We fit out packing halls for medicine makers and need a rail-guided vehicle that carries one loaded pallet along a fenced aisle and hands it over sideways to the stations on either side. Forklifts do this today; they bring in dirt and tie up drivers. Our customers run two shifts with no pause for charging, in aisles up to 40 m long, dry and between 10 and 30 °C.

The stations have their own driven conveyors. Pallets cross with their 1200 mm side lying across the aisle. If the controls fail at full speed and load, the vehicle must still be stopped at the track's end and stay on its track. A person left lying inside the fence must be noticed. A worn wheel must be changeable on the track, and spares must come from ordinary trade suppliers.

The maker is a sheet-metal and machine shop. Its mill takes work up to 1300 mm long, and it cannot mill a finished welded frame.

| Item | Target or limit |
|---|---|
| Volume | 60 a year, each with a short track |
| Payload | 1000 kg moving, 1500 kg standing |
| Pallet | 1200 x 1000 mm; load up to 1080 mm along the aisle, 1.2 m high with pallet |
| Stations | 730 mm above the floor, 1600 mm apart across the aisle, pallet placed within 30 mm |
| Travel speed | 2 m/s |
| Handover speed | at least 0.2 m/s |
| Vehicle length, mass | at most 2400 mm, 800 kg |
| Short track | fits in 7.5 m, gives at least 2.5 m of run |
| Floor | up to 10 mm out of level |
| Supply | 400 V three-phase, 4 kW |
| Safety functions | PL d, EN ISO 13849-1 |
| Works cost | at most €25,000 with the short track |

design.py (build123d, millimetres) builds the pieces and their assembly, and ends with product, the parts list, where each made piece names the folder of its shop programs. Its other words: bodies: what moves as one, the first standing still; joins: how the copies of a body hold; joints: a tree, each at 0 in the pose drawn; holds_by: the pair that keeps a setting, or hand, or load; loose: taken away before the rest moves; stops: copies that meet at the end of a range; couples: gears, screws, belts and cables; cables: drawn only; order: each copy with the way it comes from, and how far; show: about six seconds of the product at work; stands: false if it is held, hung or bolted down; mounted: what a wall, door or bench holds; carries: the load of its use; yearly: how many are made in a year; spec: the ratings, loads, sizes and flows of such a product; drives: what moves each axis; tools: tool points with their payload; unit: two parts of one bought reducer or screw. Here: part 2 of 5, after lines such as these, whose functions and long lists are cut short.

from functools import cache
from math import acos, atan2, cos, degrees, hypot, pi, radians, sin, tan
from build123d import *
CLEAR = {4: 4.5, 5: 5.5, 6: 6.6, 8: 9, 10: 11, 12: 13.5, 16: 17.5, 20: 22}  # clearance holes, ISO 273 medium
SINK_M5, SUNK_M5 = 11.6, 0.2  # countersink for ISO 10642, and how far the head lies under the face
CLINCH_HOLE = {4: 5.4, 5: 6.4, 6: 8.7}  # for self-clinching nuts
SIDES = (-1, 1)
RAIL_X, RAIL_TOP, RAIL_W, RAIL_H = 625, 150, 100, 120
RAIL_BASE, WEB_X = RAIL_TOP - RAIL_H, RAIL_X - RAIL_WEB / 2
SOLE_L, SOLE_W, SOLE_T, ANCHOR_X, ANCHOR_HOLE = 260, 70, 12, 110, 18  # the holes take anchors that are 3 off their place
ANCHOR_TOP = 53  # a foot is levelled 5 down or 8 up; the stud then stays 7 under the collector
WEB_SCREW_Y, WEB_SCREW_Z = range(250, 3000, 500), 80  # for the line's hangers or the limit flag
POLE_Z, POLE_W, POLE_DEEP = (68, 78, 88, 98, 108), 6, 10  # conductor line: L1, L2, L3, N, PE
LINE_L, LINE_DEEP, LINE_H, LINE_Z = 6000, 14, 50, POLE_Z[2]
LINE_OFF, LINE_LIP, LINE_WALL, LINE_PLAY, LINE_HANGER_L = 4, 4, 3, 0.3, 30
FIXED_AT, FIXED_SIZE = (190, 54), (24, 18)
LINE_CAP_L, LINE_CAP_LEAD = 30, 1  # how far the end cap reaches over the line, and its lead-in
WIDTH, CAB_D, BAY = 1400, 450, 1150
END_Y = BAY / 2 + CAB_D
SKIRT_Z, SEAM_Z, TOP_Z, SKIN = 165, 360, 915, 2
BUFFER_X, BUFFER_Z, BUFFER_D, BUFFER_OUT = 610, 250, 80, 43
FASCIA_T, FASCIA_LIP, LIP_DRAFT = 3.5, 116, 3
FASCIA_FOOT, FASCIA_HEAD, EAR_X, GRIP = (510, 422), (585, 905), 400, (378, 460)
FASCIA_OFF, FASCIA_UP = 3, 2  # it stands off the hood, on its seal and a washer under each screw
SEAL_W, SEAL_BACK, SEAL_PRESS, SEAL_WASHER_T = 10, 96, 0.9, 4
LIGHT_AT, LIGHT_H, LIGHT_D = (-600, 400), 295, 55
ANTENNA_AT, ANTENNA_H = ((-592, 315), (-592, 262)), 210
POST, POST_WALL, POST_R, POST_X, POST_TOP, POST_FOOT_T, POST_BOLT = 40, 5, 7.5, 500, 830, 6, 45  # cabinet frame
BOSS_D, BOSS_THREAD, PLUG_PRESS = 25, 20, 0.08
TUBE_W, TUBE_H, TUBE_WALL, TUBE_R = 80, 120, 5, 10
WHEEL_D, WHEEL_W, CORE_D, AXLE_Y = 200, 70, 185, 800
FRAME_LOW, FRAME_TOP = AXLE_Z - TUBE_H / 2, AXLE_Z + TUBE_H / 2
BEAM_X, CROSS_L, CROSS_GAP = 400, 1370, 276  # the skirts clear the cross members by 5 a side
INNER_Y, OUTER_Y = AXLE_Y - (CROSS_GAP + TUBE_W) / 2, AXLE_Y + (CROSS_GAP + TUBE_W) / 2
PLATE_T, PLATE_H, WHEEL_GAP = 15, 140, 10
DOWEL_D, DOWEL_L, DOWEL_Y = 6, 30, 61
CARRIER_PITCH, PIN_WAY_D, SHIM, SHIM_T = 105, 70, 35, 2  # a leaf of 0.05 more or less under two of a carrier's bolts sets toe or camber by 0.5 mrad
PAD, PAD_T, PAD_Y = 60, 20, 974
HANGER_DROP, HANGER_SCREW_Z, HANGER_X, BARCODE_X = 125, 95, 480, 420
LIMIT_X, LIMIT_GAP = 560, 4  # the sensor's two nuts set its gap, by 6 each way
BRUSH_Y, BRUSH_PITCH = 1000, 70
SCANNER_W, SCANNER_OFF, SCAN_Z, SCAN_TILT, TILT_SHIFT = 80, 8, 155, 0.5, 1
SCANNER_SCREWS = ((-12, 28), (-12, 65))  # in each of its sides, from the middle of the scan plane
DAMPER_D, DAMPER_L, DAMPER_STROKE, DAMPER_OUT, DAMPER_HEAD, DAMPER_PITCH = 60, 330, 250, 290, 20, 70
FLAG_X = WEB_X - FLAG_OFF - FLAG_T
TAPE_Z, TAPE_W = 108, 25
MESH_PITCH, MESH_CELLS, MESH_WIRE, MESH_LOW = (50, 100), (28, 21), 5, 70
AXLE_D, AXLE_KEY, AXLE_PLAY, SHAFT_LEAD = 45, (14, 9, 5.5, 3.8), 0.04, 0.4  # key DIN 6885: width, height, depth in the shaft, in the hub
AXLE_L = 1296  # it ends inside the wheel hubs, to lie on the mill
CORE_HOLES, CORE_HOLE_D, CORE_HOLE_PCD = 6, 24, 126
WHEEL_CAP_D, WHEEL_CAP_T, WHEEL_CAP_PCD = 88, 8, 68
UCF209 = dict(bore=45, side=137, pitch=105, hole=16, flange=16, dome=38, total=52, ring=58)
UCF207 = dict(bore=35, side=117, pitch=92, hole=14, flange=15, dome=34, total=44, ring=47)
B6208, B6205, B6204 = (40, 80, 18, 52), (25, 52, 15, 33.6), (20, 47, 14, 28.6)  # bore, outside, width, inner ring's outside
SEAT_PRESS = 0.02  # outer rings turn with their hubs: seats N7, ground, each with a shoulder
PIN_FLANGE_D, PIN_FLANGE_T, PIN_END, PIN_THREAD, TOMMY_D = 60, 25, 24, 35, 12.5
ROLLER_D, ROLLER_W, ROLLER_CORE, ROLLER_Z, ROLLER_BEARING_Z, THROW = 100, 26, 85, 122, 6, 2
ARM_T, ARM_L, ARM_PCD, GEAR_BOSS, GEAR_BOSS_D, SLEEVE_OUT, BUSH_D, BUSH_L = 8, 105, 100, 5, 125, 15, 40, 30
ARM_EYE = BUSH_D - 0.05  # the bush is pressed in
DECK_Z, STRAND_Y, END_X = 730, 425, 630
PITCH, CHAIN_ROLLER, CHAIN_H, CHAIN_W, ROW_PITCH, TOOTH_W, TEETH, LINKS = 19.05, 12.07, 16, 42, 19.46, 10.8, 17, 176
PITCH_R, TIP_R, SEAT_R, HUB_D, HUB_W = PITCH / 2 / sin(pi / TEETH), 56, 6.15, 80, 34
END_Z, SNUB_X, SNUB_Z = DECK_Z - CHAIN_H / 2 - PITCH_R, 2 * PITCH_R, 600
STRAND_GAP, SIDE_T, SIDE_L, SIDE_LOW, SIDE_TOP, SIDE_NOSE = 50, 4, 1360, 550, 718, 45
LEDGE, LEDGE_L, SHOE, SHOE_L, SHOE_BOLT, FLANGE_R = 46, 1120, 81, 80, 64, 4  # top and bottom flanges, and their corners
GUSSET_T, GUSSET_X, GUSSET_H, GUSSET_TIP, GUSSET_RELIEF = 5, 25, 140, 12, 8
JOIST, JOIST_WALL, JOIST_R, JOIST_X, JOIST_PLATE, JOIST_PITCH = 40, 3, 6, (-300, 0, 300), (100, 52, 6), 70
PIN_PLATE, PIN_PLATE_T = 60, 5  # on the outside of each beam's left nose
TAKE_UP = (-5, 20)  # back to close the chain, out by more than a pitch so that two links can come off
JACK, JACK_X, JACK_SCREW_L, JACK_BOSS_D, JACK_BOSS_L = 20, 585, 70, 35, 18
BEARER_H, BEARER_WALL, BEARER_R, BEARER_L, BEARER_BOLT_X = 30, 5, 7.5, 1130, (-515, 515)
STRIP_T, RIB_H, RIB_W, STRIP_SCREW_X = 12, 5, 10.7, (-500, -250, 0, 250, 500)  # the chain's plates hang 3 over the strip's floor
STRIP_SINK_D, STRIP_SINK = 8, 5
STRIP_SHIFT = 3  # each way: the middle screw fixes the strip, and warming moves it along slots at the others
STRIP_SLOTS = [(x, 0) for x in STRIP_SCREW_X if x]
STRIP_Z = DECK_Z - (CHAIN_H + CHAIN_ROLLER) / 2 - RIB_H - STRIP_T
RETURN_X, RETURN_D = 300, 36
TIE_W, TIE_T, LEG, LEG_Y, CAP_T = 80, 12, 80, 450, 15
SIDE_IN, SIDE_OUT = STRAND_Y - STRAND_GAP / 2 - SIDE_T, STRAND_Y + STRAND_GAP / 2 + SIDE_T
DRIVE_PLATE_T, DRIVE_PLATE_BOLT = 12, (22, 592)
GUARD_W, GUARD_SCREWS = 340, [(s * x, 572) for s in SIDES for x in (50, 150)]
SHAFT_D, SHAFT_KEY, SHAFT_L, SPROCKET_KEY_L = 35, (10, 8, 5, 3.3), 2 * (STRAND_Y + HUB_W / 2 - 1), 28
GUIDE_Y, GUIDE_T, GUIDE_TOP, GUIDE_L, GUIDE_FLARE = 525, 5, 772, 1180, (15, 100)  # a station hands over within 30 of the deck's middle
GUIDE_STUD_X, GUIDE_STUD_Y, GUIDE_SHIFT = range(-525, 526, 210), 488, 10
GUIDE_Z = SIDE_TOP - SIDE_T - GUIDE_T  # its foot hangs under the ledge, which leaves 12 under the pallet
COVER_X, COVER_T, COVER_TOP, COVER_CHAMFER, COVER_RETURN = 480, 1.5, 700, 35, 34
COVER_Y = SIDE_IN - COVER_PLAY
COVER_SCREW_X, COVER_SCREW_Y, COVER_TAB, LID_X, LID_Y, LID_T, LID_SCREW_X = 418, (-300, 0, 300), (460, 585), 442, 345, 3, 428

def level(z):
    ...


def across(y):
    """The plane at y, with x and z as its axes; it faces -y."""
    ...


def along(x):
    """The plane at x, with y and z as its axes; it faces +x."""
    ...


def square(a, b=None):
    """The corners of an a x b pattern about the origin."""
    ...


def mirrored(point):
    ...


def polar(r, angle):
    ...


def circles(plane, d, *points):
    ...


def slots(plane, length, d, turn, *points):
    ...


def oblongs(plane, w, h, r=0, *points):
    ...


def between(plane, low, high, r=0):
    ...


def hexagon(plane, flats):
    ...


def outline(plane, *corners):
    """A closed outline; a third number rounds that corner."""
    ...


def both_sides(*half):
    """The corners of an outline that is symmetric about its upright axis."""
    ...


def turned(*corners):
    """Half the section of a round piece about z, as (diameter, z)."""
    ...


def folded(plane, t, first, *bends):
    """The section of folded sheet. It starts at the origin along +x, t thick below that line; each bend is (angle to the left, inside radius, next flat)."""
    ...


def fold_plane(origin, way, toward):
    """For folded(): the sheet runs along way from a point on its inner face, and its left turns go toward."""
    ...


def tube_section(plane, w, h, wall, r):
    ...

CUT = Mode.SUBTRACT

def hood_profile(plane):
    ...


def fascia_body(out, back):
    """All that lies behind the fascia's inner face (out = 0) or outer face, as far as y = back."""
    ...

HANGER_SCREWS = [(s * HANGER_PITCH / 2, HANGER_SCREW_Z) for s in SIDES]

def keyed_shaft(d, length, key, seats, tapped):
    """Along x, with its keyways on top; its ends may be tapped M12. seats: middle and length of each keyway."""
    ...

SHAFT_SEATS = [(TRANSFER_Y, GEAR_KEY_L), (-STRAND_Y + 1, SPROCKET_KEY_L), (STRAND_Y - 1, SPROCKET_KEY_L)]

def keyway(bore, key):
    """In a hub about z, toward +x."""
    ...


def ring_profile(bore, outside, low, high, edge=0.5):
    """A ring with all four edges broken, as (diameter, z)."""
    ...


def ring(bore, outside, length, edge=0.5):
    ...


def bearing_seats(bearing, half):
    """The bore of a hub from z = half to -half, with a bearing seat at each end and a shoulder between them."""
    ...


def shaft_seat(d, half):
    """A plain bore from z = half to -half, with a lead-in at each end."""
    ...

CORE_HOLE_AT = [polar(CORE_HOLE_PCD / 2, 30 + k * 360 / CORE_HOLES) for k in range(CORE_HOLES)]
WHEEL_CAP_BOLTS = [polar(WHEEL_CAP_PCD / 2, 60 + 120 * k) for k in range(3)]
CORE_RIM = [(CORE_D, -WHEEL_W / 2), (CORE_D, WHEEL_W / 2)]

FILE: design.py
DRIVE_CORE, IDLER_CORE = CORE_RIM + shaft_seat(AXLE_D, WHEEL_W / 2), CORE_RIM + bearing_seats(B6208, WHEEL_W / 2)


def make_drive_wheel():
    half = WHEEL_W / 2
    with BuildPart() as core:
        revolve(turned(*DRIVE_CORE), Axis.Z)
        extrude(circles(level(half), CORE_HOLE_D, *CORE_HOLE_AT), -WHEEL_W, mode=CUT)
        extrude(keyway(AXLE_D, AXLE_KEY), half, both=True, mode=CUT)
        extrude(circles(level(half), 8, *WHEEL_CAP_BOLTS), -20, mode=CUT)
        extrude(circles(level(half), 6.8, *WHEEL_CAP_BOLTS), -24, mode=CUT)
    return core.part


def make_idler_wheel():
    with BuildPart() as core:
        revolve(turned(*IDLER_CORE), Axis.Z)
        extrude(circles(level(WHEEL_W / 2), CORE_HOLE_D, *CORE_HOLE_AT), -WHEEL_W, mode=CUT)
    return core.part


def tread(core, outside, width):
    with BuildPart() as tyre:
        revolve(turned((core, -width / 2), (outside, -width / 2, 2), (outside, width / 2, 2), (core, width / 2)), Axis.Z)
    return tyre.part


def make_drive_tyre():
    return tread(CORE_D, WHEEL_D, WHEEL_W)


def make_idler_tyre():
    return tread(CORE_D, WHEEL_D, WHEEL_W)


def make_roller_tyre():
    return tread(ROLLER_CORE, ROLLER_D, ROLLER_W)


SPIGOT_D, SPIGOT_L = AXLE_D - 0.2, RAIL_X + WHEEL_W / 2 - AXLE_L / 2
WHEEL_CAP = [(13, -SPIGOT_L), (SPIGOT_D - 2, -SPIGOT_L), (SPIGOT_D, 1 - SPIGOT_L), (SPIGOT_D, 0), (WHEEL_CAP_D, 0), (WHEEL_CAP_D, WHEEL_CAP_T - 1), (WHEEL_CAP_D - 2, WHEEL_CAP_T), (13, WHEEL_CAP_T)]


def make_wheel_cap():
    """Bolted to the wheel, and with its spigot against the shaft's end, so that no bolt pulls on the axle bearings."""
    with BuildPart() as cap:
        revolve(turned(*WHEEL_CAP), Axis.Z)
        extrude(circles(Plane.XY, CLEAR[8], *WHEEL_CAP_BOLTS), WHEEL_CAP_T, mode=CUT)
    return cap.part


def make_wheel_sleeve():
    """Between the inner rings of an idler wheel."""
    return ring(B6208[0] + 0.2, 50, WHEEL_W - 2 * B6208[2])


PIN_CLIP_D, PIN_CLIP_T, PIN_GROOVE = 37.5, 1.75, 1.85  # DIN 471, 40 x 1.75
PIN_SHOULDER = SHIM_T + PLATE_T + WHEEL_GAP
WHEEL_PIN_D, PIN_CLIP_Z = B6208[0] - 0.03, PIN_SHOULDER + WHEEL_W
WHEEL_PIN_L = PIN_CLIP_Z + PIN_END
WHEEL_PIN = [(0, 0), (PIN_FLANGE_D - 1, 0), (PIN_FLANGE_D, 0.5), (PIN_FLANGE_D, PIN_FLANGE_T), (50, PIN_FLANGE_T), (50, PIN_SHOULDER), (WHEEL_PIN_D, PIN_SHOULDER),
             (WHEEL_PIN_D, WHEEL_PIN_L - 2), (WHEEL_PIN_D - 2, WHEEL_PIN_L), (0, WHEEL_PIN_L)]


def make_wheel_pin():
    """A stub axle on an eccentric bolt: turning it by a tommy bar sets the wheel 2 up or down, until all four wheels bear."""
    with BuildPart() as pin:
        revolve(turned(*WHEEL_PIN), Axis.Z)
        revolve(turned((PIN_CLIP_D, PIN_CLIP_Z), (50, PIN_CLIP_Z), (50, PIN_CLIP_Z + PIN_GROOVE), (PIN_CLIP_D, PIN_CLIP_Z + PIN_GROOVE)), Axis.Z, mode=CUT)
        extrude(circles(Plane.XY, 20, (THROW, 0)), PIN_THREAD, mode=CUT)
        extrude(circles(Plane.XY, 17.5, (THROW, 0)), PIN_THREAD + 6, mode=CUT)
        extrude(circles(across(0), TOMMY_D, (0, WHEEL_PIN_L - PIN_END / 2)), WHEEL_PIN_D, both=True, mode=CUT)
    return pin.part


ROLLER_SEAT = (ROLLER_BEARING_Z - ROLLER_W / 2, ROLLER_BEARING_Z - ROLLER_W / 2 + B6205[2])  # from the roller's middle
CIRCLIP_D, CIRCLIP_T, CIRCLIP_GROOVE = 55, 2, 2.15  # DIN 472, 52 x 2
ROLLER_BODY = [(ROLLER_CORE, -ROLLER_W / 2), (ROLLER_CORE, ROLLER_W / 2), (B6205[1] - 6, ROLLER_W / 2), (B6205[1] - 6, ROLLER_SEAT[1]),
               (B6205[1] - SEAT_PRESS, ROLLER_SEAT[1]), (B6205[1] - SEAT_PRESS, 0.5 - ROLLER_W / 2), (B6205[1] + 1, -ROLLER_W / 2)]


def make_guide_roller():
    with BuildPart() as core:
        revolve(turned(*ROLLER_BODY), Axis.Z)
        extrude(circles(level(ROLLER_SEAT[0]), CIRCLIP_D), -CIRCLIP_GROOVE, mode=CUT)
    return core.part


ECCENTRIC_L, ECCENTRIC_HOLE, ECCENTRIC_HEAD = FRAME_LOW - PAD_T - ROLLER_Z - ROLLER_BEARING_Z, 12.5, (40, 36, 16)  # head: diameter, across the flats, height
ECCENTRIC = [(0, 0.5), (B6205[0] - 1, 0.5), (B6205[0] - 0.02, 1), (B6205[0] - 0.02, B6205[2]), (31, B6205[2]), (31, ECCENTRIC_L - ECCENTRIC_HEAD[2]),
             (ECCENTRIC_HEAD[0], ECCENTRIC_L - ECCENTRIC_HEAD[2]), (ECCENTRIC_HEAD[0], ECCENTRIC_L), (0, ECCENTRIC_L)]


def make_eccentric_bush():
    """Turning it by its flats moves the guide roller to the rail."""
    with BuildPart() as bush:
        revolve(turned(*ECCENTRIC), Axis.Z)
        extrude(circles(Plane.XY, ECCENTRIC_HOLE, (0, THROW)), ECCENTRIC_L, mode=CUT)
        extrude(oblongs(level(ECCENTRIC_L), 10, 50, 0, *[(s * (ECCENTRIC_HEAD[1] / 2 + 5), 0) for s in SIDES]), -ECCENTRIC_HEAD[2], mode=CUT)
    return bush.part


ARM_BOLTS = [polar(ARM_PCD / 2, 45 + 90 * k) for k in range(4)]


def make_torque_arm():
    """Flat about the gearbox's output axis; its eye lies toward -y."""
    big, small = GEAR_BOSS_D / 2, BUSH_D / 2 + 10
    lean = degrees(acos((big - small) / ARM_L))
    flank = [polar(big, lean - 90), (polar(small, lean - 90)[0], polar(small, lean - 90)[1] - ARM_L)]
    with BuildPart() as arm:
        extrude(circles(Plane.XY, 2 * big), ARM_T)
        extrude(circles(Plane.XY, 2 * small, (0, -ARM_L)), ARM_T)
        extrude(outline(Plane.XY, *both_sides(*flank[::-1])), ARM_T)
        extrude(circles(Plane.XY, 70), ARM_T, mode=CUT)
        extrude(circles(Plane.XY, ARM_EYE, (0, -ARM_L)), ARM_T, mode=CUT)
        extrude(circles(Plane.XY, CLEAR[8], *ARM_BOLTS), ARM_T, mode=CUT)
    return arm.part


# ---------------------------------------------------------------- chain conveyor
def chain_path(drive_z):
    """Round the five sprockets, as (centre, sense, angle where the chain arrives, its wrap, links of the straight run that follows)."""
    wheels = [((END_X, END_Z), -1), ((SNUB_X, SNUB_Z), 1), ((0, drive_z), -1), ((-SNUB_X, SNUB_Z), 1), ((-END_X, END_Z), -1)]
    runs = []
    for (a, sense), (b, next_sense) in zip(wheels, wheels[1:] + wheels[:1]):
        shift, apart = (next_sense - sense) * PITCH_R, hypot(b[0] - a[0], b[1] - a[1])
        length = (apart ** 2 - shift ** 2) ** 0.5
        runs.append((degrees(atan2(b[1] - a[1], b[0] - a[0]) - atan2(shift, length)), length / PITCH))
    return [(centre, sense, runs[k - 1][0] - 90 * sense, sense * (runs[k][0] - runs[k - 1][0]) % 360, runs[k][1]) for k, (centre, sense) in enumerate(wheels)]


# The drive shaft hangs where the chain closes on a whole number of links
DRIVE_Z = 400 + (sum(wrap * TEETH / 360 + run for *_, wrap, run in chain_path(400)) - LINKS) * PITCH / 2


def chain_pins():
    """Each pin's (x, z), and for each sprocket its centre and the angle of one of its gaps."""
    pins, sprockets, ahead = [], [], 0
    for (x, z), sense, arrive, wrap, run in chain_path(DRIVE_Z):
        round_it = wrap * TEETH / 360
        sprockets.append((x, z, arrive + sense * ahead * 360 / TEETH))
        while ahead < round_it + run - 1e-6:
            angle = arrive + sense * min(ahead, round_it) * 360 / TEETH
            radial, onward = polar(PITCH_R, angle), polar(max(ahead - round_it, 0) * PITCH, angle + 90 * sense)
            pins.append((x + radial[0] + onward[0], z + radial[1] + onward[1]))
            ahead += 1
        ahead -= round_it + run
    return pins, sprockets


CHAIN_PINS, SPROCKETS = chain_pins()
IDLERS = [SPROCKETS[k] for k in (0, 4, 1, 3)]  # right end, left end, two snubs
RETURN_SLOPE = radians(chain_path(DRIVE_Z)[1][2] - 90)
RETURN_Z = SNUB_Z + (RETURN_X - SNUB_X) * tan(RETURN_SLOPE) + (PITCH_R - CHAIN_H / 2 - RETURN_D / 2 - 0.1) / cos(RETURN_SLOPE)
BEARER_Z = STRIP_Z - BEARER_H / 2
THROUGH_BOLTS = [(x, BEARER_Z) for x in BEARER_BOLT_X] + [(s * RETURN_X, RETURN_Z) for s in SIDES]
JOIST_BOLT_X = [x + s * JOIST_PITCH / 2 for x in JOIST_X for s in SIDES]
JOIST_Z = COVER_TOP - JOIST / 2


def make_beam_plate():
    """One side of a chain beam. The chain runs beside y = 0; ledge and feet turn away from it."""
    t = SIDE_T
    low, top = SIDE_LOW + 2 * t + 2, SIDE_TOP - 2 * t - 2
    with BuildPart() as plate:
        extrude(outline(across(t), *both_sides((SIDE_L / 2, low, 10), (SIDE_L / 2, top, SIDE_NOSE))), t)
        extrude(folded(fold_plane((0, t, top), (0, 0, 1), (0, 1, 0)), t, 2, (90, t, LEDGE - t)), LEDGE_L / 2, both=True)
        for s in SIDES:
            extrude(folded(fold_plane((s * BEAM_X, t, low), (0, 0, -1), (0, 1, 0)), t, 2, (90, t, SHOE - t)), SHOE_L / 2, both=True)
        fillet(plate.edges().filter_by(Axis.Z).filter_by_position(Axis.Y, LEDGE, 2 * SHOE), FLANGE_R)
        extrude(slots(across(t), CLEAR[10] + TAKE_UP[1] - TAKE_UP[0], CLEAR[10], 0, *mirrored((END_X + sum(TAKE_UP) / 2, END_Z))), t, mode=CUT)
        extrude(circles(across(t), CLEAR[10], *mirrored((SNUB_X, SNUB_Z)), *mirrored(DRIVE_PLATE_BOLT)), t, mode=CUT)
        extrude(circles(across(t), CLEAR[8], *THROUGH_BOLTS, *[(x, BEARER_Z) for x in JOIST_BOLT_X]), t, mode=CUT)
        extrude(circles(across(t), 4, *GUARD_SCREWS, *mirrored(COVER_TAB)), t, mode=CUT)
        extrude(circles(level(SIDE_TOP), 8, *[(x, GUIDE_STUD_Y - SIDE_OUT + t) for x in GUIDE_STUD_X]), -t, mode=CUT)  # flush studs M8
        extrude(circles(level(SIDE_LOW), CLEAR[12], *mirrored((BEAM_X, t + SHOE_BOLT))), t, mode=CUT)
    return plate.part


def make_foot_gusset():
    """Stands in the corner between a beam plate and its foot, on each side of the bolt."""
    reach, relief = SHOE - 6, GUSSET_RELIEF
    with BuildPart() as gusset:
        extrude(outline(along(0), (relief, 0), (reach, 0), (reach, GUSSET_TIP), (GUSSET_TIP, GUSSET_H), (0, GUSSET_H), (0, relief)), GUSSET_T / 2, both=True)
    return gusset.part


def make_deck_joist():
    """Lies under the lid, from one chain beam to the other."""
    with BuildPart() as joist:
        extrude(tube_section(across(0), JOIST, JOIST, JOIST_WALL, JOIST_R), SIDE_IN - JOIST_PLATE[2], both=True)
    return joist.part


def make_joist_plate():
    """Ends a joist."""
    w, h, t = JOIST_PLATE
    with BuildPart() as plate:
        extrude(oblongs(across(0), w, h, 5), t)
        extrude(circles(across(0), CLEAR[8], *mirrored((JOIST_PITCH / 2, BEARER_Z - JOIST_Z))), t, mode=CUT)
        extrude(circles(across(0), CLEAR[8]), t, mode=CUT)  # vent for welding
    return plate.part


def make_pin_plate():
    with BuildPart() as plate:
        extrude(oblongs(Plane.XY, PIN_PLATE, PIN_PLATE, 6), PIN_PLATE_T)
        extrude(circles(Plane.XY, CLEAR[10]), PIN_PLATE_T, mode=CUT)
    return plate.part


def make_jack_block():
    with BuildPart() as block:
        extrude(oblongs(along(0), JACK, JACK), JACK / 2, both=True)
        extrude(circles(along(0), 8), JACK, both=True, mode=CUT)
    return block.part


def make_jack_boss():
    """A thick washer on the pin's bolt, for the jack screw to push on."""
    return ring(10.5, JACK_BOSS_D, JACK_BOSS_L)


def make_chain_bearer():
    with BuildPart() as bearer:
        extrude(tube_section(along(0), STRAND_GAP, BEARER_H, BEARER_WALL, BEARER_R), BEARER_L / 2, both=True)
        extrude(circles(across(0), CLEAR[8], *[(x, 0) for x in (*BEARER_BOLT_X, *JOIST_BOLT_X)]), STRAND_GAP, both=True, mode=CUT)
        extrude(circles(Plane.XY, 4, *[(x, 0) for x in STRIP_SCREW_X]), BEARER_H, mode=CUT)
    return bearer.part


def strip_section(plane):
    half, top, inner, outer = STRAND_GAP / 2 - 0.3, STRIP_T + RIB_H, (ROW_PITCH - RIB_W) / 2, (ROW_PITCH + RIB_W) / 2
    return outline(plane, *both_sides((half, 0), (half, STRIP_T), (outer, STRIP_T), (outer, top), (inner, top), (inner, STRIP_T)))


def make_wear_strip():
    """A guide profile for 12B-2: the rollers roll on its two ribs, and 1000 kg need about 1500 N."""
    half, top = BEARER_L / 2, STRIP_T + RIB_H
    with BuildPart() as strip:
        extrude(strip_section(along(0)), half, both=True)
        extrude(outline(across(0), *both_sides((half, 0), (half - top, top))), STRAND_GAP, both=True, mode=Mode.INTERSECT)
        with Locations((0, 0, STRIP_T)):
            CounterBoreHole(CLEAR[4] / 2, STRIP_SINK_D / 2, STRIP_SINK, STRIP_T)
        for width, depth in ((STRIP_SINK_D, STRIP_SINK), (CLEAR[4], STRIP_T)):
            extrude(slots(level(STRIP_T), width + 2 * STRIP_SHIFT, width, 0, *STRIP_SLOTS), -depth, mode=CUT)
    return strip.part


def make_return_shoe():
    return ring(8.5, RETURN_D, STRAND_GAP)


def make_cross_tie():
    with BuildPart() as tie:
        extrude(oblongs(Plane.XY, TIE_W, 2 * (SIDE_OUT + SHOE), 6), TIE_T)
        extrude(circles(Plane.XY, CLEAR[12], *[(0, s * (SIDE_OUT + SHOE_BOLT)) for s in SIDES]), TIE_T, mode=CUT)
        extrude(circles(Plane.XY, 12, *[(0, s * (SIDE_IN - SHOE_BOLT)) for s in SIDES]), TIE_T, mode=CUT)
    return tie.part


def make_drive_plate():
    """Hangs from a chain beam and takes a UCF207 unit, which lies at the origin."""
    t, snub = DRIVE_PLATE_T, SNUB_Z - DRIVE_Z
    with BuildPart() as plate:
        extrude(outline(across(0), *both_sides((72, -72, 15), (72, 40, 40), (135, snub - 50, 20), (135, snub + 35, 12))), t)
        extrude(circles(across(0), 52), t, mode=CUT)
        extrude(circles(across(0), 12, *square(UCF207["pitch"]), (0, ARM_L)), t, mode=CUT)
        extrude(circles(across(0), CLEAR[10], *mirrored((SNUB_X, snub))), t, mode=CUT)
        extrude(circles(across(0), 10, *mirrored((DRIVE_PLATE_BOLT[0], DRIVE_PLATE_BOLT[1] - DRIVE_Z))), t, mode=CUT)
    return plate.part


def make_transfer_shaft():
    return keyed_shaft(SHAFT_D, SHAFT_L, SHAFT_KEY, SHAFT_SEATS, tapped=False)


def tooth_flank(seat):
    """Half a gap on the +x axis, for a roller seat of that radius: root, the point where seat and flank meet, the flank's centre and its radius."""
    centre = Vector(*polar(PITCH_R, 360 / TEETH))
    roller = Vector(PITCH_R, 0)
    return Vector(PITCH_R - seat, 0), roller + (centre - roller) * (seat / PITCH), centre, PITCH - seat


def tooth_gaps():
    """Roller seats, with flanks struck from the next rollers."""
    root, meet, centre, _ = tooth_flank(SEAT_R)
    flank = [centre + (meet - centre).rotate(Axis.Z, a) for a in (0, 18, 36)]
    other = [Vector(p.X, -p.Y) for p in flank]
    with BuildSketch() as gap:
        with BuildLine():
            ThreePointArc(other[0], root, flank[0])
            ThreePointArc(*flank)
            ThreePointArc(*other)
            Line(flank[2], other[2])
        make_face()
    with BuildSketch() as gaps:
        with PolarLocations(0, TEETH):
            add(gap.sketch)
    return gaps.sketch


ROW_IN, ROW_OUT = (ROW_PITCH - TOOTH_W) / 2, (ROW_PITCH + TOOTH_W) / 2
SPROCKET_SIDE = [(HUB_D, ROW_IN), (2 * TIP_R, ROW_IN), (2 * TIP_R, ROW_OUT - 1.5), (2 * TIP_R - 12, ROW_OUT), (HUB_D, ROW_OUT), (HUB_D, HUB_W / 2)]
SPROCKET_RIM = [(d, -z) for d, z in SPROCKET_SIDE[::-1]] + SPROCKET_SIDE
SET_SCREW_ANGLES = (0, 90)  # between the rows: one on the key, one on the shaft


def make_drive_sprocket():
    half = HUB_W / 2
    with BuildPart() as sprocket:
        revolve(turned(*SPROCKET_RIM, *shaft_seat(SHAFT_D, half)), Axis.Z)
        extrude(tooth_gaps(), half, both=True, mode=CUT)
        extrude(keyway(SHAFT_D, SHAFT_KEY), half, both=True, mode=CUT)
        for angle in SET_SCREW_ANGLES:
            extrude(circles(Plane((0, 0, 0), z_dir=polar(1, angle)), 8), HUB_D / 2, mode=CUT)
    return sprocket.part


def make_idler_sprocket():
    with BuildPart() as sprocket:
        revolve(turned(*SPROCKET_RIM, *bearing_seats(B6204, HUB_W / 2)), Axis.Z)
        extrude(tooth_gaps(), HUB_W / 2, both=True, mode=CUT)
    return sprocket.part


def make_idler_pin():
    """Tapped M10 right through; its collar lies between the bearings, and its ends keep the two beam plates apart."""
    d, half, collar = B6204[0] - 0.02, STRAND_GAP / 2, HUB_W / 2 - B6204[2]
    side = [(10, half), (d - 1, half), (d, half - 0.5), (d, collar), (26, collar)]
    with BuildPart() as pin:
        revolve(turned(*side, *[(x, -z) for x, z in side[::-1]]), Axis.Z)
    return pin.part


def make_idler_spacer():
    return ring(B6204[0] + 0.2, 27, (STRAND_GAP - HUB_W) / 2, 0.3)


TORQUE_SPACER_L = UCF207["total"] + SLEEVE_OUT - GEAR_BOSS - ARM_T / 2 - BUSH_L / 2


def make_torque_spacer():
    return ring(12.5, 28, TORQUE_SPACER_L)


def make_chain_guard():
    """Round the drive sprocket and under both snubs; it lies on the outer beam plate at y = 0, with the shaft at z = 0."""
    t, half, low, rim = SKIN, GUARD_W / 2, -76, SIDE_LOW + 2 * SIDE_T - DRIVE_Z
    reach, screws = SIDE_OUT - SIDE_IN - t - 2, [(x, z - DRIVE_Z) for x, z in GUARD_SCREWS]
    with BuildPart() as guard:
        extrude(between(across(t), (-half, low), (half, rim)), t)
        extrude(outline(across(t), *both_sides((half - 2, rim), (half - 2, screws[0][1] + 12, 5))), t)
        extrude(folded(fold_plane((0, 0, low), (0, 0, -1), (0, -1, 0)), t, 0, (90, t, reach)), half - 2, both=True)
        for s in SIDES:
            extrude(folded(fold_plane((s * half, 0, (low + rim) / 2), (s, 0, 0), (0, -1, 0)), t, 0, (90, t, reach)), (rim - low) / 2 - 2, both=True)
        extrude(circles(across(t), CLEAR[4], *screws), t, mode=CUT)
    return guard.part


def make_pallet_guide():
    """Its face lies at y = 0; each flare is a flange of the same foot. The slots let it move 10 each way."""
    t, r, (angle, flare) = GUIDE_T, 7, GUIDE_FLARE
    rise, back = GUIDE_TOP - GUIDE_Z - t - r, GUIDE_STUD_Y - GUIDE_Y - GUIDE_SHIFT - 10
    kink, run = Vector(GUIDE_L / 2, -r), Vector(*polar(flare, angle))
    middle, tip = kink + run / 2, kink + run
    with BuildPart() as guide:
        extrude(outline(Plane.XY, *both_sides((tip.X, back, 40), (tip.X, tip.Y), (kink.X, kink.Y))), t)
        extrude(folded(fold_plane((0, -r, t), (0, 1, 0), (0, 0, 1)), t, 0, (90, r, rise)), kink.X - 20, both=True)
        for s in SIDES:
            extrude(folded(fold_plane((s * middle.X, middle.Y, t), polar(1, 90 + s * angle), (0, 0, 1)), t, 0, (90, r, rise)), flare / 2, both=True)
        fillet(guide.edges().group_by(Axis.Z)[-1].group_by(SortBy.LENGTH)[0], 8)
        extrude(slots(Plane.XY, CLEAR[8] + 2 * GUIDE_SHIFT, CLEAR[8], 90, *[(x, GUIDE_STUD_Y - GUIDE_Y) for x in GUIDE_STUD_X]), t, mode=CUT)
    return guide.part


LID_SCREWS = [(s * LID_SCREW_X, y) for s in SIDES for y in COVER_SCREW_Y]


def make_deck_lid():
    """Covers the transfer drive, and bears a fitter. It lies on the joists, and its edges are folded down between them."""
    t, edge = LID_T, LID_Y - 2 * LID_T - 2
    with BuildPart() as lid:
        extrude(oblongs(Plane.XY, 2 * LID_X, 2 * edge, 4), t)
        for s in SIDES:
            for a, b in zip(JOIST_X, JOIST_X[1:]):
                extrude(folded(fold_plane(((a + b) / 2, s * edge, 0), (0, s, 0), (0, 0, -1)), t, 2, (90, t, 20)), (b - a - JOIST) / 2 - 5, both=True)
        extrude(circles(Plane.XY, CLEAR[6], *LID_SCREWS), t, mode=CUT)
    return lid.part


def make_side_cover():
    """Closes the deck's side between the chain beams; its face lies at x = 0. The slots take up the chassis' weld tolerance."""
    t, r, low = COVER_T, COVER_T, FRAME_LOW
    mitre = (r + t) * tan(radians(22.5))
    face, slope = COVER_TOP - COVER_CHAMFER - mitre - low - r, COVER_CHAMFER / cos(radians(45)) - 2 * mitre
    under, half = COVER_X - BEAM_X - t - r, COVER_Y - t - r
    start = fold_plane((BEAM_X - COVER_X, 0, low), (1, 0, 0), (0, 0, 1))
    with BuildPart() as cover:
        extrude(folded(start, t, under, (90, r, face), (45, r, slope), (45, r, 32)), half, both=True)
        for s in SIDES:
            side = fold_plane((-t, s * half, low + r + face / 2), (0, s, 0), (-1, 0, 0))
            extrude(folded(side, t, 0, (90, r, COVER_RETURN - t - r)), face / 2 - 4, both=True)
        extrude(slots(level(low), 10, CLEAR[5], 0, *[(COVER_SCREW_X - COVER_X, y) for y in COVER_SCREW_Y]), -t, mode=CUT)
        extrude(circles(level(COVER_TOP), CLINCH_HOLE[6], *[(LID_SCREW_X - COVER_X, y) for y in COVER_SCREW_Y]), -t, mode=CUT)
        extrude(slots(across(0), 9, CLEAR[4], 90, (COVER_TAB[0] - COVER_X, COVER_TAB[1])), SIDE_IN, both=True, mode=CUT)
    return cover.part


# ---------------------------------------------------------------- bought parts
HEXAGONS = {4: (7, 2.8, 3.2), 5: (8, 3.5, 4.7), 8: (13, 5.3, 6.8), 10: (16, 6.4, 8.4), 12: (18, 7.5, 10.8), 14: (21, 8.8, 12.8), 20: (30, 12.5, 18)}  # across flats, head, nut
CAP_HEADS = {4: (7, 3), 5: (8.5, 4), 6: (10, 5), 8: (13, 6)}  # diameter, key
BUTTON_HEADS = {4: (7.6, 2.2, 2.5), 5: (9.5, 2.75, 3), 6: (10.5, 3.3, 4), 8: (14, 4.4, 5)}  # diameter, height, key
WASHERS = {4: (4.3, 9, 0.8), 8: (8.4, 16, 1.6), 10: (10.5, 20, 2), 12: (13, 24, 2.5), 20: (21, 37, 3)}
HEAVY_WASHERS = {8: (8.4, 23, 4), 12: (13, 35, 5)}  # DIN 6340, thick enough to bridge a floating hole
CLINCH_NUTS = {4: (7.9, 2), 5: (8.7, 2), 6: (11, 4)}  # diameter, height
TOOTHED_T = 0.6


@cache
def standard(title):
    """A screw, nut, washer or dowel by its designation."""
    norm, size = title.split()
    d, length = (*map(float, size.lstrip("M").split("x")), 0)[:2]
    shank = [(0, -length), (d - 1, -length), (d, 0.5 - length)]
    with BuildPart() as part:
        if norm == "ISO4017":
            revolve(turned(*shank, (d, 0), (0, 0)), Axis.Z)
            extrude(hexagon(Plane.XY, HEXAGONS[d][0]), HEXAGONS[d][1])
        elif norm == "ISO4762":
            head, key = CAP_HEADS[d]
            revolve(turned(*shank, (d, 0), (head, 0), (head, 0.9 * d), (0.9 * head, d), (0, d)), Axis.Z)
            extrude(hexagon(level(d), key), -0.55 * d, mode=CUT)
        elif norm == "ISO7380":
            head, height, key = BUTTON_HEADS[d]
            revolve(turned(*shank, (d, 0), (head, 0), (head, 0.15 * height), (0.8 * head, 0.6 * height), (0.45 * head, height), (0, height)), Axis.Z)
            extrude(hexagon(level(height), key), -0.6 * height, mode=CUT)
        elif norm == "ISO10642":
            revolve(turned(*shank, (d, -0.62 * d), (2.24 * d, 0), (0, 0)), Axis.Z)
            extrude(hexagon(Plane.XY, 0.6 * d), -0.4 * d, mode=CUT)
        elif norm == "ISO4026":
            revolve(turned(*shank, (d, 0), (0, 0)), Axis.Z)
            extrude(hexagon(Plane.XY, d / 2), -0.4 * d, mode=CUT)
        elif norm in ("ISO4032", "ISO4035", "ISO7040"):
            flats, _, height = HEXAGONS[d]
            extrude(hexagon(Plane.XY, flats), d / 2 if norm == "ISO4035" else height)
            if norm == "ISO7040":
                revolve(turned((0, height), (0.94 * flats, height), (0.8 * flats, 1.15 * d), (0, 1.15 * d)), Axis.Z)
            extrude(circles(Plane.XY, d), 2 * d, mode=CUT)
        elif norm == "ISO7089":
            bore, outside, t = WASHERS[d]
            revolve(turned((bore, 0), (outside, 0), (outside, t), (bore, t)), Axis.Z)
        elif norm == "ISO2338":
            extrude(circles(Plane.XY, d), length)
            chamfer(part.edges().filter_by(GeomType.CIRCLE), 0.1 * d)
        elif norm == "CLINCH":
            spigot, body, height = CLINCH_HOLE[d], *CLINCH_NUTS[d]
            revolve(turned((d, -0.9), (spigot, -0.9), (spigot, 0), (body, 0), (body, height), (d, height)), Axis.Z)
        else:  # flush stud
            extrude(circles(Plane.XY, d), length)
    return part.part


def plain_ring(bore, outside, low, high):
    with BuildPart() as part:
        revolve(turned((bore, low), (outside, low), (outside, high), (bore, high)), Axis.Z)
    return part.part


def heavy_washer(d):
    bore, outside, t = HEAVY_WASHERS[d]
    return plain_ring(bore, outside, 0, t)


def make_shim_pack():
    """Its slot opens toward +x, so that leaves are changed with the bolt only slackened."""
    with BuildPart() as pack:
        extrude(oblongs(Plane.XY, SHIM, SHIM, 4), SHIM_T)
        extrude(slots(Plane.XY, SHIM + CLEAR[12], CLEAR[12], 0, (SHIM / 2, 0)), SHIM_T, mode=CUT)
    return pack.part


CLIP_BOLT_L, FLANGE_NUT_H = 30, 12


def make_clip_bolt():
    """DIN 6921 M10."""
    with BuildPart() as bolt:
        revolve(turned((0, -CLIP_BOLT_L), (9, -CLIP_BOLT_L), (10, 0.5 - CLIP_BOLT_L), (10, 0), (22.3, 0), (22.3, 1.5), (15, 3), (0, 3)), Axis.Z)
        extrude(hexagon(Plane.XY, 15), 8.6)
    return bolt.part


def make_flange_nut():
    """DIN 6923 M12."""
    with BuildPart() as nut:
        revolve(turned((0, 0), (26, 0), (26, 1.8), (18, 3.5), (0, 3.5)), Axis.Z)
        extrude(hexagon(Plane.XY, 18), FLANGE_NUT_H)
        extrude(circles(Plane.XY, 12), FLANGE_NUT_H, mode=CUT)
    return nut.part


def inner_ring(bearing):
    return ring(bearing[0], bearing[3], bearing[2])


def outer_ring(bearing):
    return ring(bearing[3] + 0.6, bearing[1], bearing[2])


def flange_housing(unit):
    """A square flange unit with its outer ring; it stands on z = 0."""
    ring_d, dome = unit["ring"], unit["side"] - 32
    with BuildPart() as housing:
        extrude(oblongs(Plane.XY, unit["side"], unit["side"], 16), unit["flange"])
        revolve(turned((0, 0), (dome, 0), (dome - 4, unit["dome"], 8), (0, unit["dome"])), Axis.Z)
        extrude(circles(Plane.XY, ring_d + 0.2), unit["dome"], mode=CUT)
        extrude(circles(level(12), ring_d + 14.2), 16, mode=CUT)
        extrude(circles(Plane.XY, unit["hole"], *square(unit["pitch"])), unit["flange"], mode=CUT)
    return housing.part


DOWELS = [(0, s * DOWEL_Y) for s in SIDES]


def make_axle_bearing():
    with BuildPart() as housing:
        add(flange_housing(UCF209))
        extrude(circles(Plane.XY, DOWEL_D, *DOWELS), UCF209["flange"], mode=CUT)
    return housing.part


def flange_insert(unit):
    """Its inner ring and balls, with a tapped hole for the set screw toward +x."""
    with BuildPart() as insert:
        extrude(circles(level(2), unit["ring"]), unit["total"] - 2)
        extrude(circles(level(12.1), unit["ring"] + 14), 15.8)
        extrude(circles(Plane.XY, unit["bore"]), unit["total"], mode=CUT)
        extrude(circles(along(0), 8, (0, unit["total"] - 5)), unit["ring"], mode=CUT)
    return insert.part


COLLARS = {AXLE_D: (70, 18, 10), SHAFT_D: (56, 16, 8)}  # DIN 705 by its bore: outside, width, set screw


def set_collar(bore):
    outside, width, screw = COLLARS[bore]
    with BuildPart() as collar:
        revolve(turned(*ring_profile(bore, outside, 0, width)), Axis.Z)
        extrude(circles(along(0), screw, (0, width / 2)), bore, mode=CUT)
    return collar.part


def parallel_key(key, length):
    with BuildPart() as part:
        extrude(slots(Plane.XY, length, key[0], 0, (0, 0)), key[1])
    return part.part


def circlip(bore, outside, t):
    with BuildPart() as clip:
        revolve(turned((bore, 0), (outside, 0), (outside, t), (bore, t)), Axis.Z)
        extrude(between(Plane.XY, (0, -6), (outside, 6)), t, mode=CUT)
    return clip.part


# A gearmotor: the hollow shaft lies along x, the motor stands along z. The teeth aren't drawn
GEAR_WALL, ROTOR_D, CONE = 14, 28, 0.25


def gear_case(g):
    wide, half, top = g["wide"], g["half"], g["top"]
    with BuildPart() as case:
        extrude(outline(along(0), *both_sides((half, -half, 40), (half, top - 30, 20), (half - 20, top - 12))), wide / 2, both=True)
        extrude(circles(along(0), GEAR_BOSS_D), wide / 2 + GEAR_BOSS, both=True)
        extrude(circles(level(top), g["motor"]), -12)
        extrude(outline(along(0), *both_sides((half - 10, 10 - half, 30), (half - 10, top - 35))), wide / 2 - GEAR_WALL, both=True, mode=CUT)
        extrude(circles(along(0), g["bore"] + 15.2), wide, both=True, mode=CUT)
        extrude(circles(Plane.XY, ROTOR_D + 0.2), top, mode=CUT)
        extrude(circles(along(wide / 2 + GEAR_BOSS), 8, *ARM_BOLTS), -16, mode=CUT)
    return case.part


def gear_sleeve(g):
    """The hollow output shaft with its bevel wheel; the keyway is on top."""
    half, r, rim = g["wide"] / 2 + SLEEVE_OUT, g["bore"] / 2, g["half"] - 14
    back, inside = 0.1 + GEAR_WALL - g["wide"] / 2, rim - 18
    with BuildPart() as sleeve:
        extrude(circles(along(0), 2 * r + 15), half, both=True)
        revolve(outline(Plane.XY, (back, r), (back, r + 14), (-CONE * rim - 12, r + 14), (-CONE * rim - 12, rim), (-CONE * rim - 0.6, rim),
                        (-CONE * inside - 0.6, inside), (-CONE * inside - 6, inside), (-CONE * inside - 6, r)), Axis.X)
        extrude(circles(along(-back), 2 * r + 24), -8)
        extrude(circles(along(0), 2 * r), half, both=True, mode=CUT)
        extrude(between(along(0), (-g["key"][0] / 2, 0), (g["key"][0] / 2, r + g["key"][3])), half, both=True, mode=CUT)
    return sleeve.part


def terminal_box(g):
    """The face of the terminal box, and its height."""
    return -g["motor"] / 2 - 50, g["top"] + g["stator"] / 2


def motor_stator(g):
    d, low, length = g["motor"], g["top"], g["stator"]
    face, z = terminal_box(g)
    with BuildPart() as stator:
        revolve(turned((0, low), (d, low), (d, low + 14), (d - 26, low + 14), (d - 26, low + length - 14), (d - 4, low + length - 14), (d - 4, low + length), (0, low + length)), Axis.Z)
        with BuildSketch(level(low + 22)):
            with PolarLocations(d / 2 - 8, 24):
                Rectangle(14, 4)
        extrude(amount=length - 44)
        extrude(oblongs(along(face), 100, 110, 10, (0, z)), 70)
        extrude(circles(along(face), 24, (-25, z), (25, z)), -14)
        extrude(circles(level(low + 30), d / 2 + 1), length - 60, mode=CUT)
        extrude(circles(level(low), ROTOR_D + 0.2), length, mode=CUT)
    return stator.part


def motor_rotor(g):
    """Bevel pinion, shaft, core, brake disc and fan."""
    rim, low, back = g["half"] - 14, g["top"], g["top"] + g["stator"]
    end = back + g["brake"] + (30 if g["encoder"] else -6)
    with BuildPart() as rotor:
        revolve(turned((0, rim - 18), (2 * CONE * (rim - 18), rim - 18), (2 * CONE * rim, rim), (20, rim), (20, rim + 6), (ROTOR_D, rim + 6), (ROTOR_D, end), (0, end)), Axis.Z)
        extrude(circles(level(low + 30.1), g["motor"] / 2), g["stator"] - 60.2)
        extrude(circles(level(back + 8), 0.55 * g["motor"]), 6)
        with BuildSketch(level(back + 44)):
            with PolarLocations(0.2 * g["motor"], 7):
                Rectangle(0.4 * g["motor"] - 12, 3)
        extrude(amount=g["brake"] - 52)
    return rotor.part

def motor_brake(g):
    """Spring-applied, with its release lever."""
    d, low = g["motor"], g["top"] + g["stator"]
    with BuildPart() as brake:
        extrude(circles(level(low), 0.72 * d), 40)
        extrude(circles(along(0), 8, (0, low + 25)), -d / 2 - 45)
        extrude(circles(along(-d / 2 - 45), 16, (0, low + 25)), 25)
        extrude(circles(level(low + 7.7), 0.55 * d + 2), 6.6, mode=CUT)
        extrude(circles(level(low), ROTOR_D + 2), 40, mode=CUT)
    return brake.part


def motor_cowl(g):
    d, low, high = g["motor"], g["top"] + g["stator"] - 14, g["top"] + g["stator"] + g["brake"]
    with BuildPart() as cowl:
        revolve(turned((d - 4, low), (d, low), (d, high, 10), (ROTOR_D + 4, high), (ROTOR_D + 4, high - 2), (d - 4, high - 2, 8)), Axis.Z)
        with BuildSketch(level(high)):
            with PolarLocations(0.31 * d, 16):
                Rectangle(0.2 * d, 8)
        extrude(amount=-2, mode=CUT)
        extrude(circles(along(0), 12, (0, low + 39)), -d, mode=CUT)
    return cowl.part


def motor_encoder(g):
    low = g["top"] + g["stator"] + g["brake"]
    with BuildPart() as encoder:
        revolve(turned((ROTOR_D + 1, low), (66, low), (66, low + 6), (58, low + 6), (58, low + g["encoder"], 4), (0, low + g["encoder"]), (0, low + 32), (ROTOR_D + 1, low + 32)), Axis.Z)
        extrude(circles(along(25), 14, (0, low + 40)), 20)
    return encoder.part


def make_torque_bush():
    return plain_ring(12.5, BUSH_D, -BUSH_L / 2, BUSH_L / 2)


def make_chain():
    """Inner and outer links on rollers that run through both rows."""
    inner, plate = (ROW_PITCH + 11.68) / 2, 2.2
    links = list(zip(CHAIN_PINS, CHAIN_PINS[1:] + CHAIN_PINS[:1]))
    places = [across(0).location * Location(((a[0] + b[0]) / 2, (a[1] + b[1]) / 2), degrees(atan2(b[1] - a[1], b[0] - a[0]))) for a, b in links]
    with BuildPart() as link:
        extrude(slots(Plane.XY, PITCH + CHAIN_H, CHAIN_H, 0, (0, 0)), plate / 2, both=True)
    with BuildPart() as roller:
        Cylinder(CHAIN_ROLLER / 2, CHAIN_W)
    rows = [(-inner - plate / 2, 0, inner + plate / 2), (-inner - 1.5 * plate - 0.2, inner + 1.5 * plate + 0.2)]
    plates = [place * Pos(0, 0, y) * link.part.solid() for k, place in enumerate(places) for y in rows[k % 2]]
    rollers = [across(0).location * Pos(x, z) * roller.part.solid() for x, z in CHAIN_PINS]
    with BuildPart() as chain:
        add(plates + rollers, clean=False)
    return chain.part


def make_anchor():
    """A bonded floor stud M12 with its flanged levelling nut. The 110 that go into the floor aren't drawn."""
    top = RAIL_BASE - SOLE_T
    with BuildPart() as anchor:
        extrude(circles(Plane.XY, 12), ANCHOR_TOP)
        extrude(circles(Plane.XY, 30), 1)
        extrude(circles(level(top), 26), -2)
        extrude(hexagon(level(top), 18), -FLANGE_NUT_H)
    return anchor.part


DAMPER_FLANGE, PISTON_D, PISTON_L, PISTON_Z, DAMPER_ROD_D = 15, 44, 20, -40, 28


def make_damper():
    """Its flange lies on the stop's face at z = 0. The gas spring and the oil ways aren't drawn."""
    with BuildPart() as damper:
        revolve(turned((0, -DAMPER_L), (DAMPER_D, -DAMPER_L, 3), (DAMPER_D, DAMPER_OUT - DAMPER_HEAD - DAMPER_STROKE), (0, DAMPER_OUT - DAMPER_HEAD - DAMPER_STROKE)), Axis.Z)
        extrude(oblongs(Plane.XY, DAMPER_PITCH + 22, DAMPER_PITCH + 22, 8), DAMPER_FLANGE)
        extrude(circles(level(PISTON_Z), PISTON_D + 0.1), -DAMPER_STROKE - PISTON_L - 5, mode=CUT)
        extrude(circles(level(PISTON_Z), DAMPER_ROD_D + 0.1), DAMPER_OUT, mode=CUT)
        extrude(circles(Plane.XY, CLEAR[10], *square(DAMPER_PITCH)), DAMPER_FLANGE, mode=CUT)
    return damper.part


def make_damper_rod():
    low, neck = PISTON_Z - PISTON_L, DAMPER_OUT - DAMPER_HEAD
    with BuildPart() as rod:
        revolve(turned((0, low), (PISTON_D, low), (PISTON_D, PISTON_Z), (DAMPER_ROD_D, PISTON_Z), (DAMPER_ROD_D, neck), (DAMPER_D, neck), (DAMPER_D, DAMPER_OUT, 4), (0, DAMPER_OUT)), Axis.Z)
    return rod.part


def line_section(plane, play=0.0):
    """The housing, with a lip above and below at its back; the rail's web is x = 0."""
    lip, face, half = -LINE_OFF - LINE_WALL - play, -LINE_OFF - LINE_DEEP, LINE_H / 2 + play
    upper = [(-LINE_OFF, half + LINE_LIP), (lip, half + LINE_LIP), (lip, half), (face, half)]
    return outline(plane, *[(x, LINE_Z + z) for x, z in upper], *[(x, LINE_Z - z) for x, z in upper[::-1]])


def make_conductor_line():
    """Five copper strips in one housing, with the end feed. Its lower lip is notched for the fixed point."""
    half = LINE_H / 2 + LINE_LIP
    with BuildPart() as line:
        extrude(line_section(across(0)), LINE_L / 2, both=True)
        extrude(oblongs(across(0), 2 * POLE_DEEP, POLE_W, 0, *[(-LINE_OFF - LINE_DEEP, z) for z in POLE_Z]), LINE_L / 2, both=True, mode=CUT)
        extrude(between(across(LINE_L / 2 + 45), (-40, LINE_Z - half), (-LINE_OFF, LINE_Z + half)), 45)
        extrude(oblongs(along(0), FIXED_SIZE[0] + LINE_PLAY, FIXED_SIZE[1], 0, FIXED_AT), -LINE_OFF - LINE_WALL, mode=CUT)
    return line.part


def make_line_end_cap():
    """Covers the live ends of the strips, which lie at y = 0. It is pushed on once the collector has run in."""
    half, face = LINE_H / 2 + LINE_LIP + LINE_WALL, -LINE_OFF - LINE_DEEP - LINE_WALL
    with BuildPart() as cap:
        extrude(between(across(LINE_CAP_L), (face, LINE_Z - half), (LINE_WALL - LINE_OFF, LINE_Z + half), 1.5), LINE_CAP_L + LINE_WALL)
        extrude(line_section(across(LINE_CAP_L), -PLUG_PRESS / 2), LINE_CAP_L, mode=CUT)
        chamfer(cap.faces().sort_by(Axis.Y)[-1].inner_wires()[0].edges(), LINE_CAP_LEAD)
    return cap.part


def make_line_hanger():
    """The line slides in its two jaws."""
    half, deep = LINE_H / 2 + LINE_LIP + LINE_PLAY + LINE_WALL, LINE_OFF + 2 * LINE_WALL + LINE_PLAY
    with BuildPart() as hanger:
        extrude(between(across(0), (-deep, LINE_Z - half), (0, LINE_Z + half), 1.5), LINE_HANGER_L / 2, both=True)
        extrude(line_section(across(0), LINE_PLAY), LINE_HANGER_L, both=True, mode=CUT)
        with Locations(Plane((-LINE_OFF, 0, WEB_SCREW_Z), z_dir=(-1, 0, 0))):
            CounterSinkHole(CLEAR[5] / 2, SINK_M5 / 2, LINE_OFF, 90)
    return hanger.part


def make_fixed_point():
    """Stands in the notch of the line's lip."""
    with BuildPart() as block:
        extrude(oblongs(along(0), *FIXED_SIZE, 1), -LINE_OFF - LINE_WALL)
        extrude(circles(along(0), CLEAR[5]), -LINE_OFF - LINE_WALL, mode=CUT)
    return block.part


def make_screen_mesh():
    """Its wires are drawn square and in one plane."""
    (wide, high), (columns, rows) = MESH_PITCH, MESH_CELLS
    with BuildSketch(across(0)) as grid:
        Rectangle(columns * wide + MESH_WIRE, rows * high + MESH_WIRE)
        with GridLocations(wide, high, columns, rows):
            Rectangle(wide - MESH_WIRE, high - MESH_WIRE, mode=CUT)
    with BuildPart() as mesh:
        extrude(grid.sketch, MESH_WIRE)
    return mesh.part


def make_barcode_tape():
    with BuildPart() as tape:
        extrude(oblongs(along(0), LINE_L, TAPE_W, 0, (0, TAPE_Z)), 0.5)
    return tape.part


def make_collector():
    """Two sprung arms with a carbon brush for each pole; its base lies against the hanger at x = 0."""
    reach = WEB_X - LINE_OFF - LINE_DEEP + POLE_DEEP - HANGER_X
    with BuildPart() as collector:
        extrude(between(along(0), (-35, 65), (35, 125), 5), 40)
        for s in SIDES:
            for z in POLE_Z:
                extrude(outline(level(z), (38, s * 8), (reach - 24, s * 76), (reach - 24, s * 55), (reach, s * 58), (reach, s * 112), (reach - 24, s * 115), (reach - 24, s * 94), (38, s * 28)), 2.2, both=True)
        extrude(circles(across(-35), 20, (20, 105)), 15)
        extrude(circles(along(0), 6, *HANGER_SCREWS), 12, mode=CUT)
    return collector.part


def make_barcode_reader():
    with BuildPart() as reader:
        extrude(between(along(0), (-40, 72), (40, 160), 8), 42)
        extrude(oblongs(along(42), 60, 30, 3, (0, TAPE_Z)), -2, mode=CUT)
        extrude(circles(across(-40), 14, (21, 140)), 14)
        extrude(circles(along(0), 6, *HANGER_SCREWS), 12, mode=CUT)
    return reader.part


SCANNER_PLUG_Z = 89


def make_scanner():
    """The scan plane is z = 0, in the middle of its window."""
    with BuildPart() as scanner:
        extrude(oblongs(level(15), SCANNER_W, SCANNER_W, 8), 62)
        Cone(26, 34, 30)
        extrude(circles(level(SCANNER_PLUG_Z), 14), -12)
        for s in SIDES:
            extrude(circles(along(s * SCANNER_W / 2), 5, *SCANNER_SCREWS), -s * 9, mode=CUT)
    return scanner.part


def make_brush():
    """Holder and bristles, hanging from z = 0; the screws pass at y = 0."""
    with BuildPart() as brush:
        extrude(between(Plane.XY, (-RAIL_W / 2, -10), (RAIL_W / 2, 42), 3), -4)
        extrude(outline(along(0), (16, -4), (40, -4), (40, -16), (36, -16), (38, RAIL_TOP - FRAME_LOW), (18, RAIL_TOP - FRAME_LOW), (20, -16), (16, -16)), RAIL_W / 2 - 4, both=True)
        extrude(circles(Plane.XY, CLEAR[5], *mirrored((BRUSH_PITCH / 2, 0))), -4, mode=CUT)
    return brush.part


BUFFER_L = END_Y + BUFFER_OUT - OUTER_Y - TUBE_W / 2


def make_buffer():
    with BuildPart() as buffer:
        revolve(turned((0, -16), (12, -16), (12, 0), (BUFFER_D, 0), (BUFFER_D, BUFFER_L, 8), (0, BUFFER_L)), Axis.Z)
    return buffer.part


def grommet(hole, wall):
    """Its wall lies from z = 0 to -wall."""
    with BuildPart() as part:
        revolve(turned((hole - 8, 3, 1), (hole + 8, 3, 1), (hole + 8, 0), (hole, 0), (hole, -wall), (hole + 3, -wall), (hole - 2, -wall - 3), (hole - 8, -wall - 3)), Axis.Z)
    return part.part


def inside_fascia_edge(inset, back):
    """An outline so far inside the fascia's sides and the top of its grip, at y = back."""
    slant = (FASCIA_HEAD[0] - FASCIA_FOOT[0]) / (FASCIA_HEAD[1] - FASCIA_FOOT[1])
    low, x = GRIP[1] + FASCIA_UP + inset, FASCIA_HEAD[0] - inset
    return outline(across(back), *both_sides((x - slant * (FASCIA_HEAD[1] - low), low, 2 * SEAL_W - inset), (x, FASCIA_HEAD[1]), (x, TOP_Z + 20)))


def make_hatch_seal():
    """One closed loop round the service opening, drawn solid as it sits. Its lip is 12 high when free, and the fascia folds it down to between 2.5 and 8."""
    with BuildPart() as seal:
        extrude(inside_fascia_edge(1, SEAL_BACK), SEAL_BACK + 20)
        extrude(inside_fascia_edge(1 + SEAL_W, SEAL_BACK - SEAL_W), SEAL_BACK + 20, mode=CUT)
        add(Pos(0, -FASCIA_OFF - SEAL_PRESS, FASCIA_UP + SEAL_PRESS) * fascia_body(0, FASCIA_LIP + 10), mode=Mode.INTERSECT)
        extrude(hood_profile(along(0)), WIDTH / 2, both=True, mode=CUT)
    return seal.part


def make_post_plug():
    spigot = POST - 2 * POST_WALL + PLUG_PRESS
    with BuildPart() as plug:
        extrude(oblongs(Plane.XY, POST, POST, POST_R), 3)
        extrude(tube_section(Plane.XY, spigot, spigot, 2, POST_R - POST_WALL + PLUG_PRESS / 2), -12)
    return plug.part


def make_gland():
    with BuildPart() as gland:
        revolve(turned((13, -11), (25, -11), (25, 22), (28, 22), (28, 30, 4), (13, 30)), Axis.Z)
        extrude(hexagon(Plane.XY, 30), 5)
        extrude(hexagon(level(10), 30), 12)
        extrude(circles(Plane.XY, 13), 30, mode=CUT)
    return gland.part


def ring_nut(d, flats=None, height=4):
    with BuildPart() as nut:
        extrude(hexagon(Plane.XY, flats or d + 6), height)
        extrude(circles(Plane.XY, d), height, mode=CUT)
    return nut.part


BARREL = 40  # panel devices: the panel's face is z = 0, and a threaded barrel reaches this far behind it


def panel_device(*head, d=22, barrel=BARREL):
    with BuildPart() as device:
        revolve(turned((0, -barrel), (d - 3, -barrel), (d - 3, -16), (d, -16), (d, 0), *head, (0, head[-1][1])), Axis.Z)
    return device.part


def make_push_button():
    return panel_device((30, 0), (30, 9, 2), (23, 9), (23, 7))


def make_run_lamp():
    return panel_device((30, 0), (30, 8), (27, 8), (27, 17, 7))


def make_stop_button():
    return panel_device((30, 0), (30, 8), (22, 8), (22, 14), (40, 14), (40, 26, 7))


def selector(blade):
    with BuildPart() as switch:
        add(panel_device((30, 0), (30, 9, 2), (22, 9), (22, 11)))
        extrude(oblongs(level(11), blade, 22, blade / 2 - 0.5), 12)
    return switch.part


def make_sounder():
    return panel_device((38, 0), (38, 16, 4), (20, 16), (20, 14))


def m18_sensor(nose):
    with BuildPart() as sensor:
        add(panel_device((18, nose), d=18, barrel=BARREL))
        extrude(hexagon(Plane.XY, 24), 4)
    return sensor.part


LIMIT_NOSE = FLAG_X - LIMIT_GAP - LIMIT_X


def make_limit_switch():
    """Threaded from its nose to well behind the bracket."""
    return panel_device((18, LIMIT_NOSE), d=18)


LAMP_H = 40
LAMP_Z = LIGHT_H - 8 - 3 * LAMP_H


def make_light_base():
    return panel_device((50, 0), (50, 6), (30, 22), (22, 22), (22, LAMP_Z - 70), (34, LAMP_Z - 70), (LIGHT_D, LAMP_Z - 50), (LIGHT_D, LAMP_Z), barrel=20)


def make_lamp():
    with BuildPart() as lamp:
        revolve(turned((0, 0), (LIGHT_D, 0), (LIGHT_D, LAMP_H - 3), (LIGHT_D - 2, LAMP_H - 3), (LIGHT_D - 2, LAMP_H), (0, LAMP_H)), Axis.Z)
    return lamp.part


def make_light_cap():
    with BuildPart() as cap:
        revolve(turned((0, 0), (LIGHT_D, 0), (LIGHT_D, 8, 4), (0, 8)), Axis.Z)
    return cap.part


def make_antenna():
    with BuildPart() as antenna:
        revolve(turned((0, -12), (10, -12), (10, 0), (16, 0), (16, 22), (13, 26), (13, 60), (10, ANTENNA_H, 4), (0, ANTENNA_H)), Axis.Z)
    return antenna.part
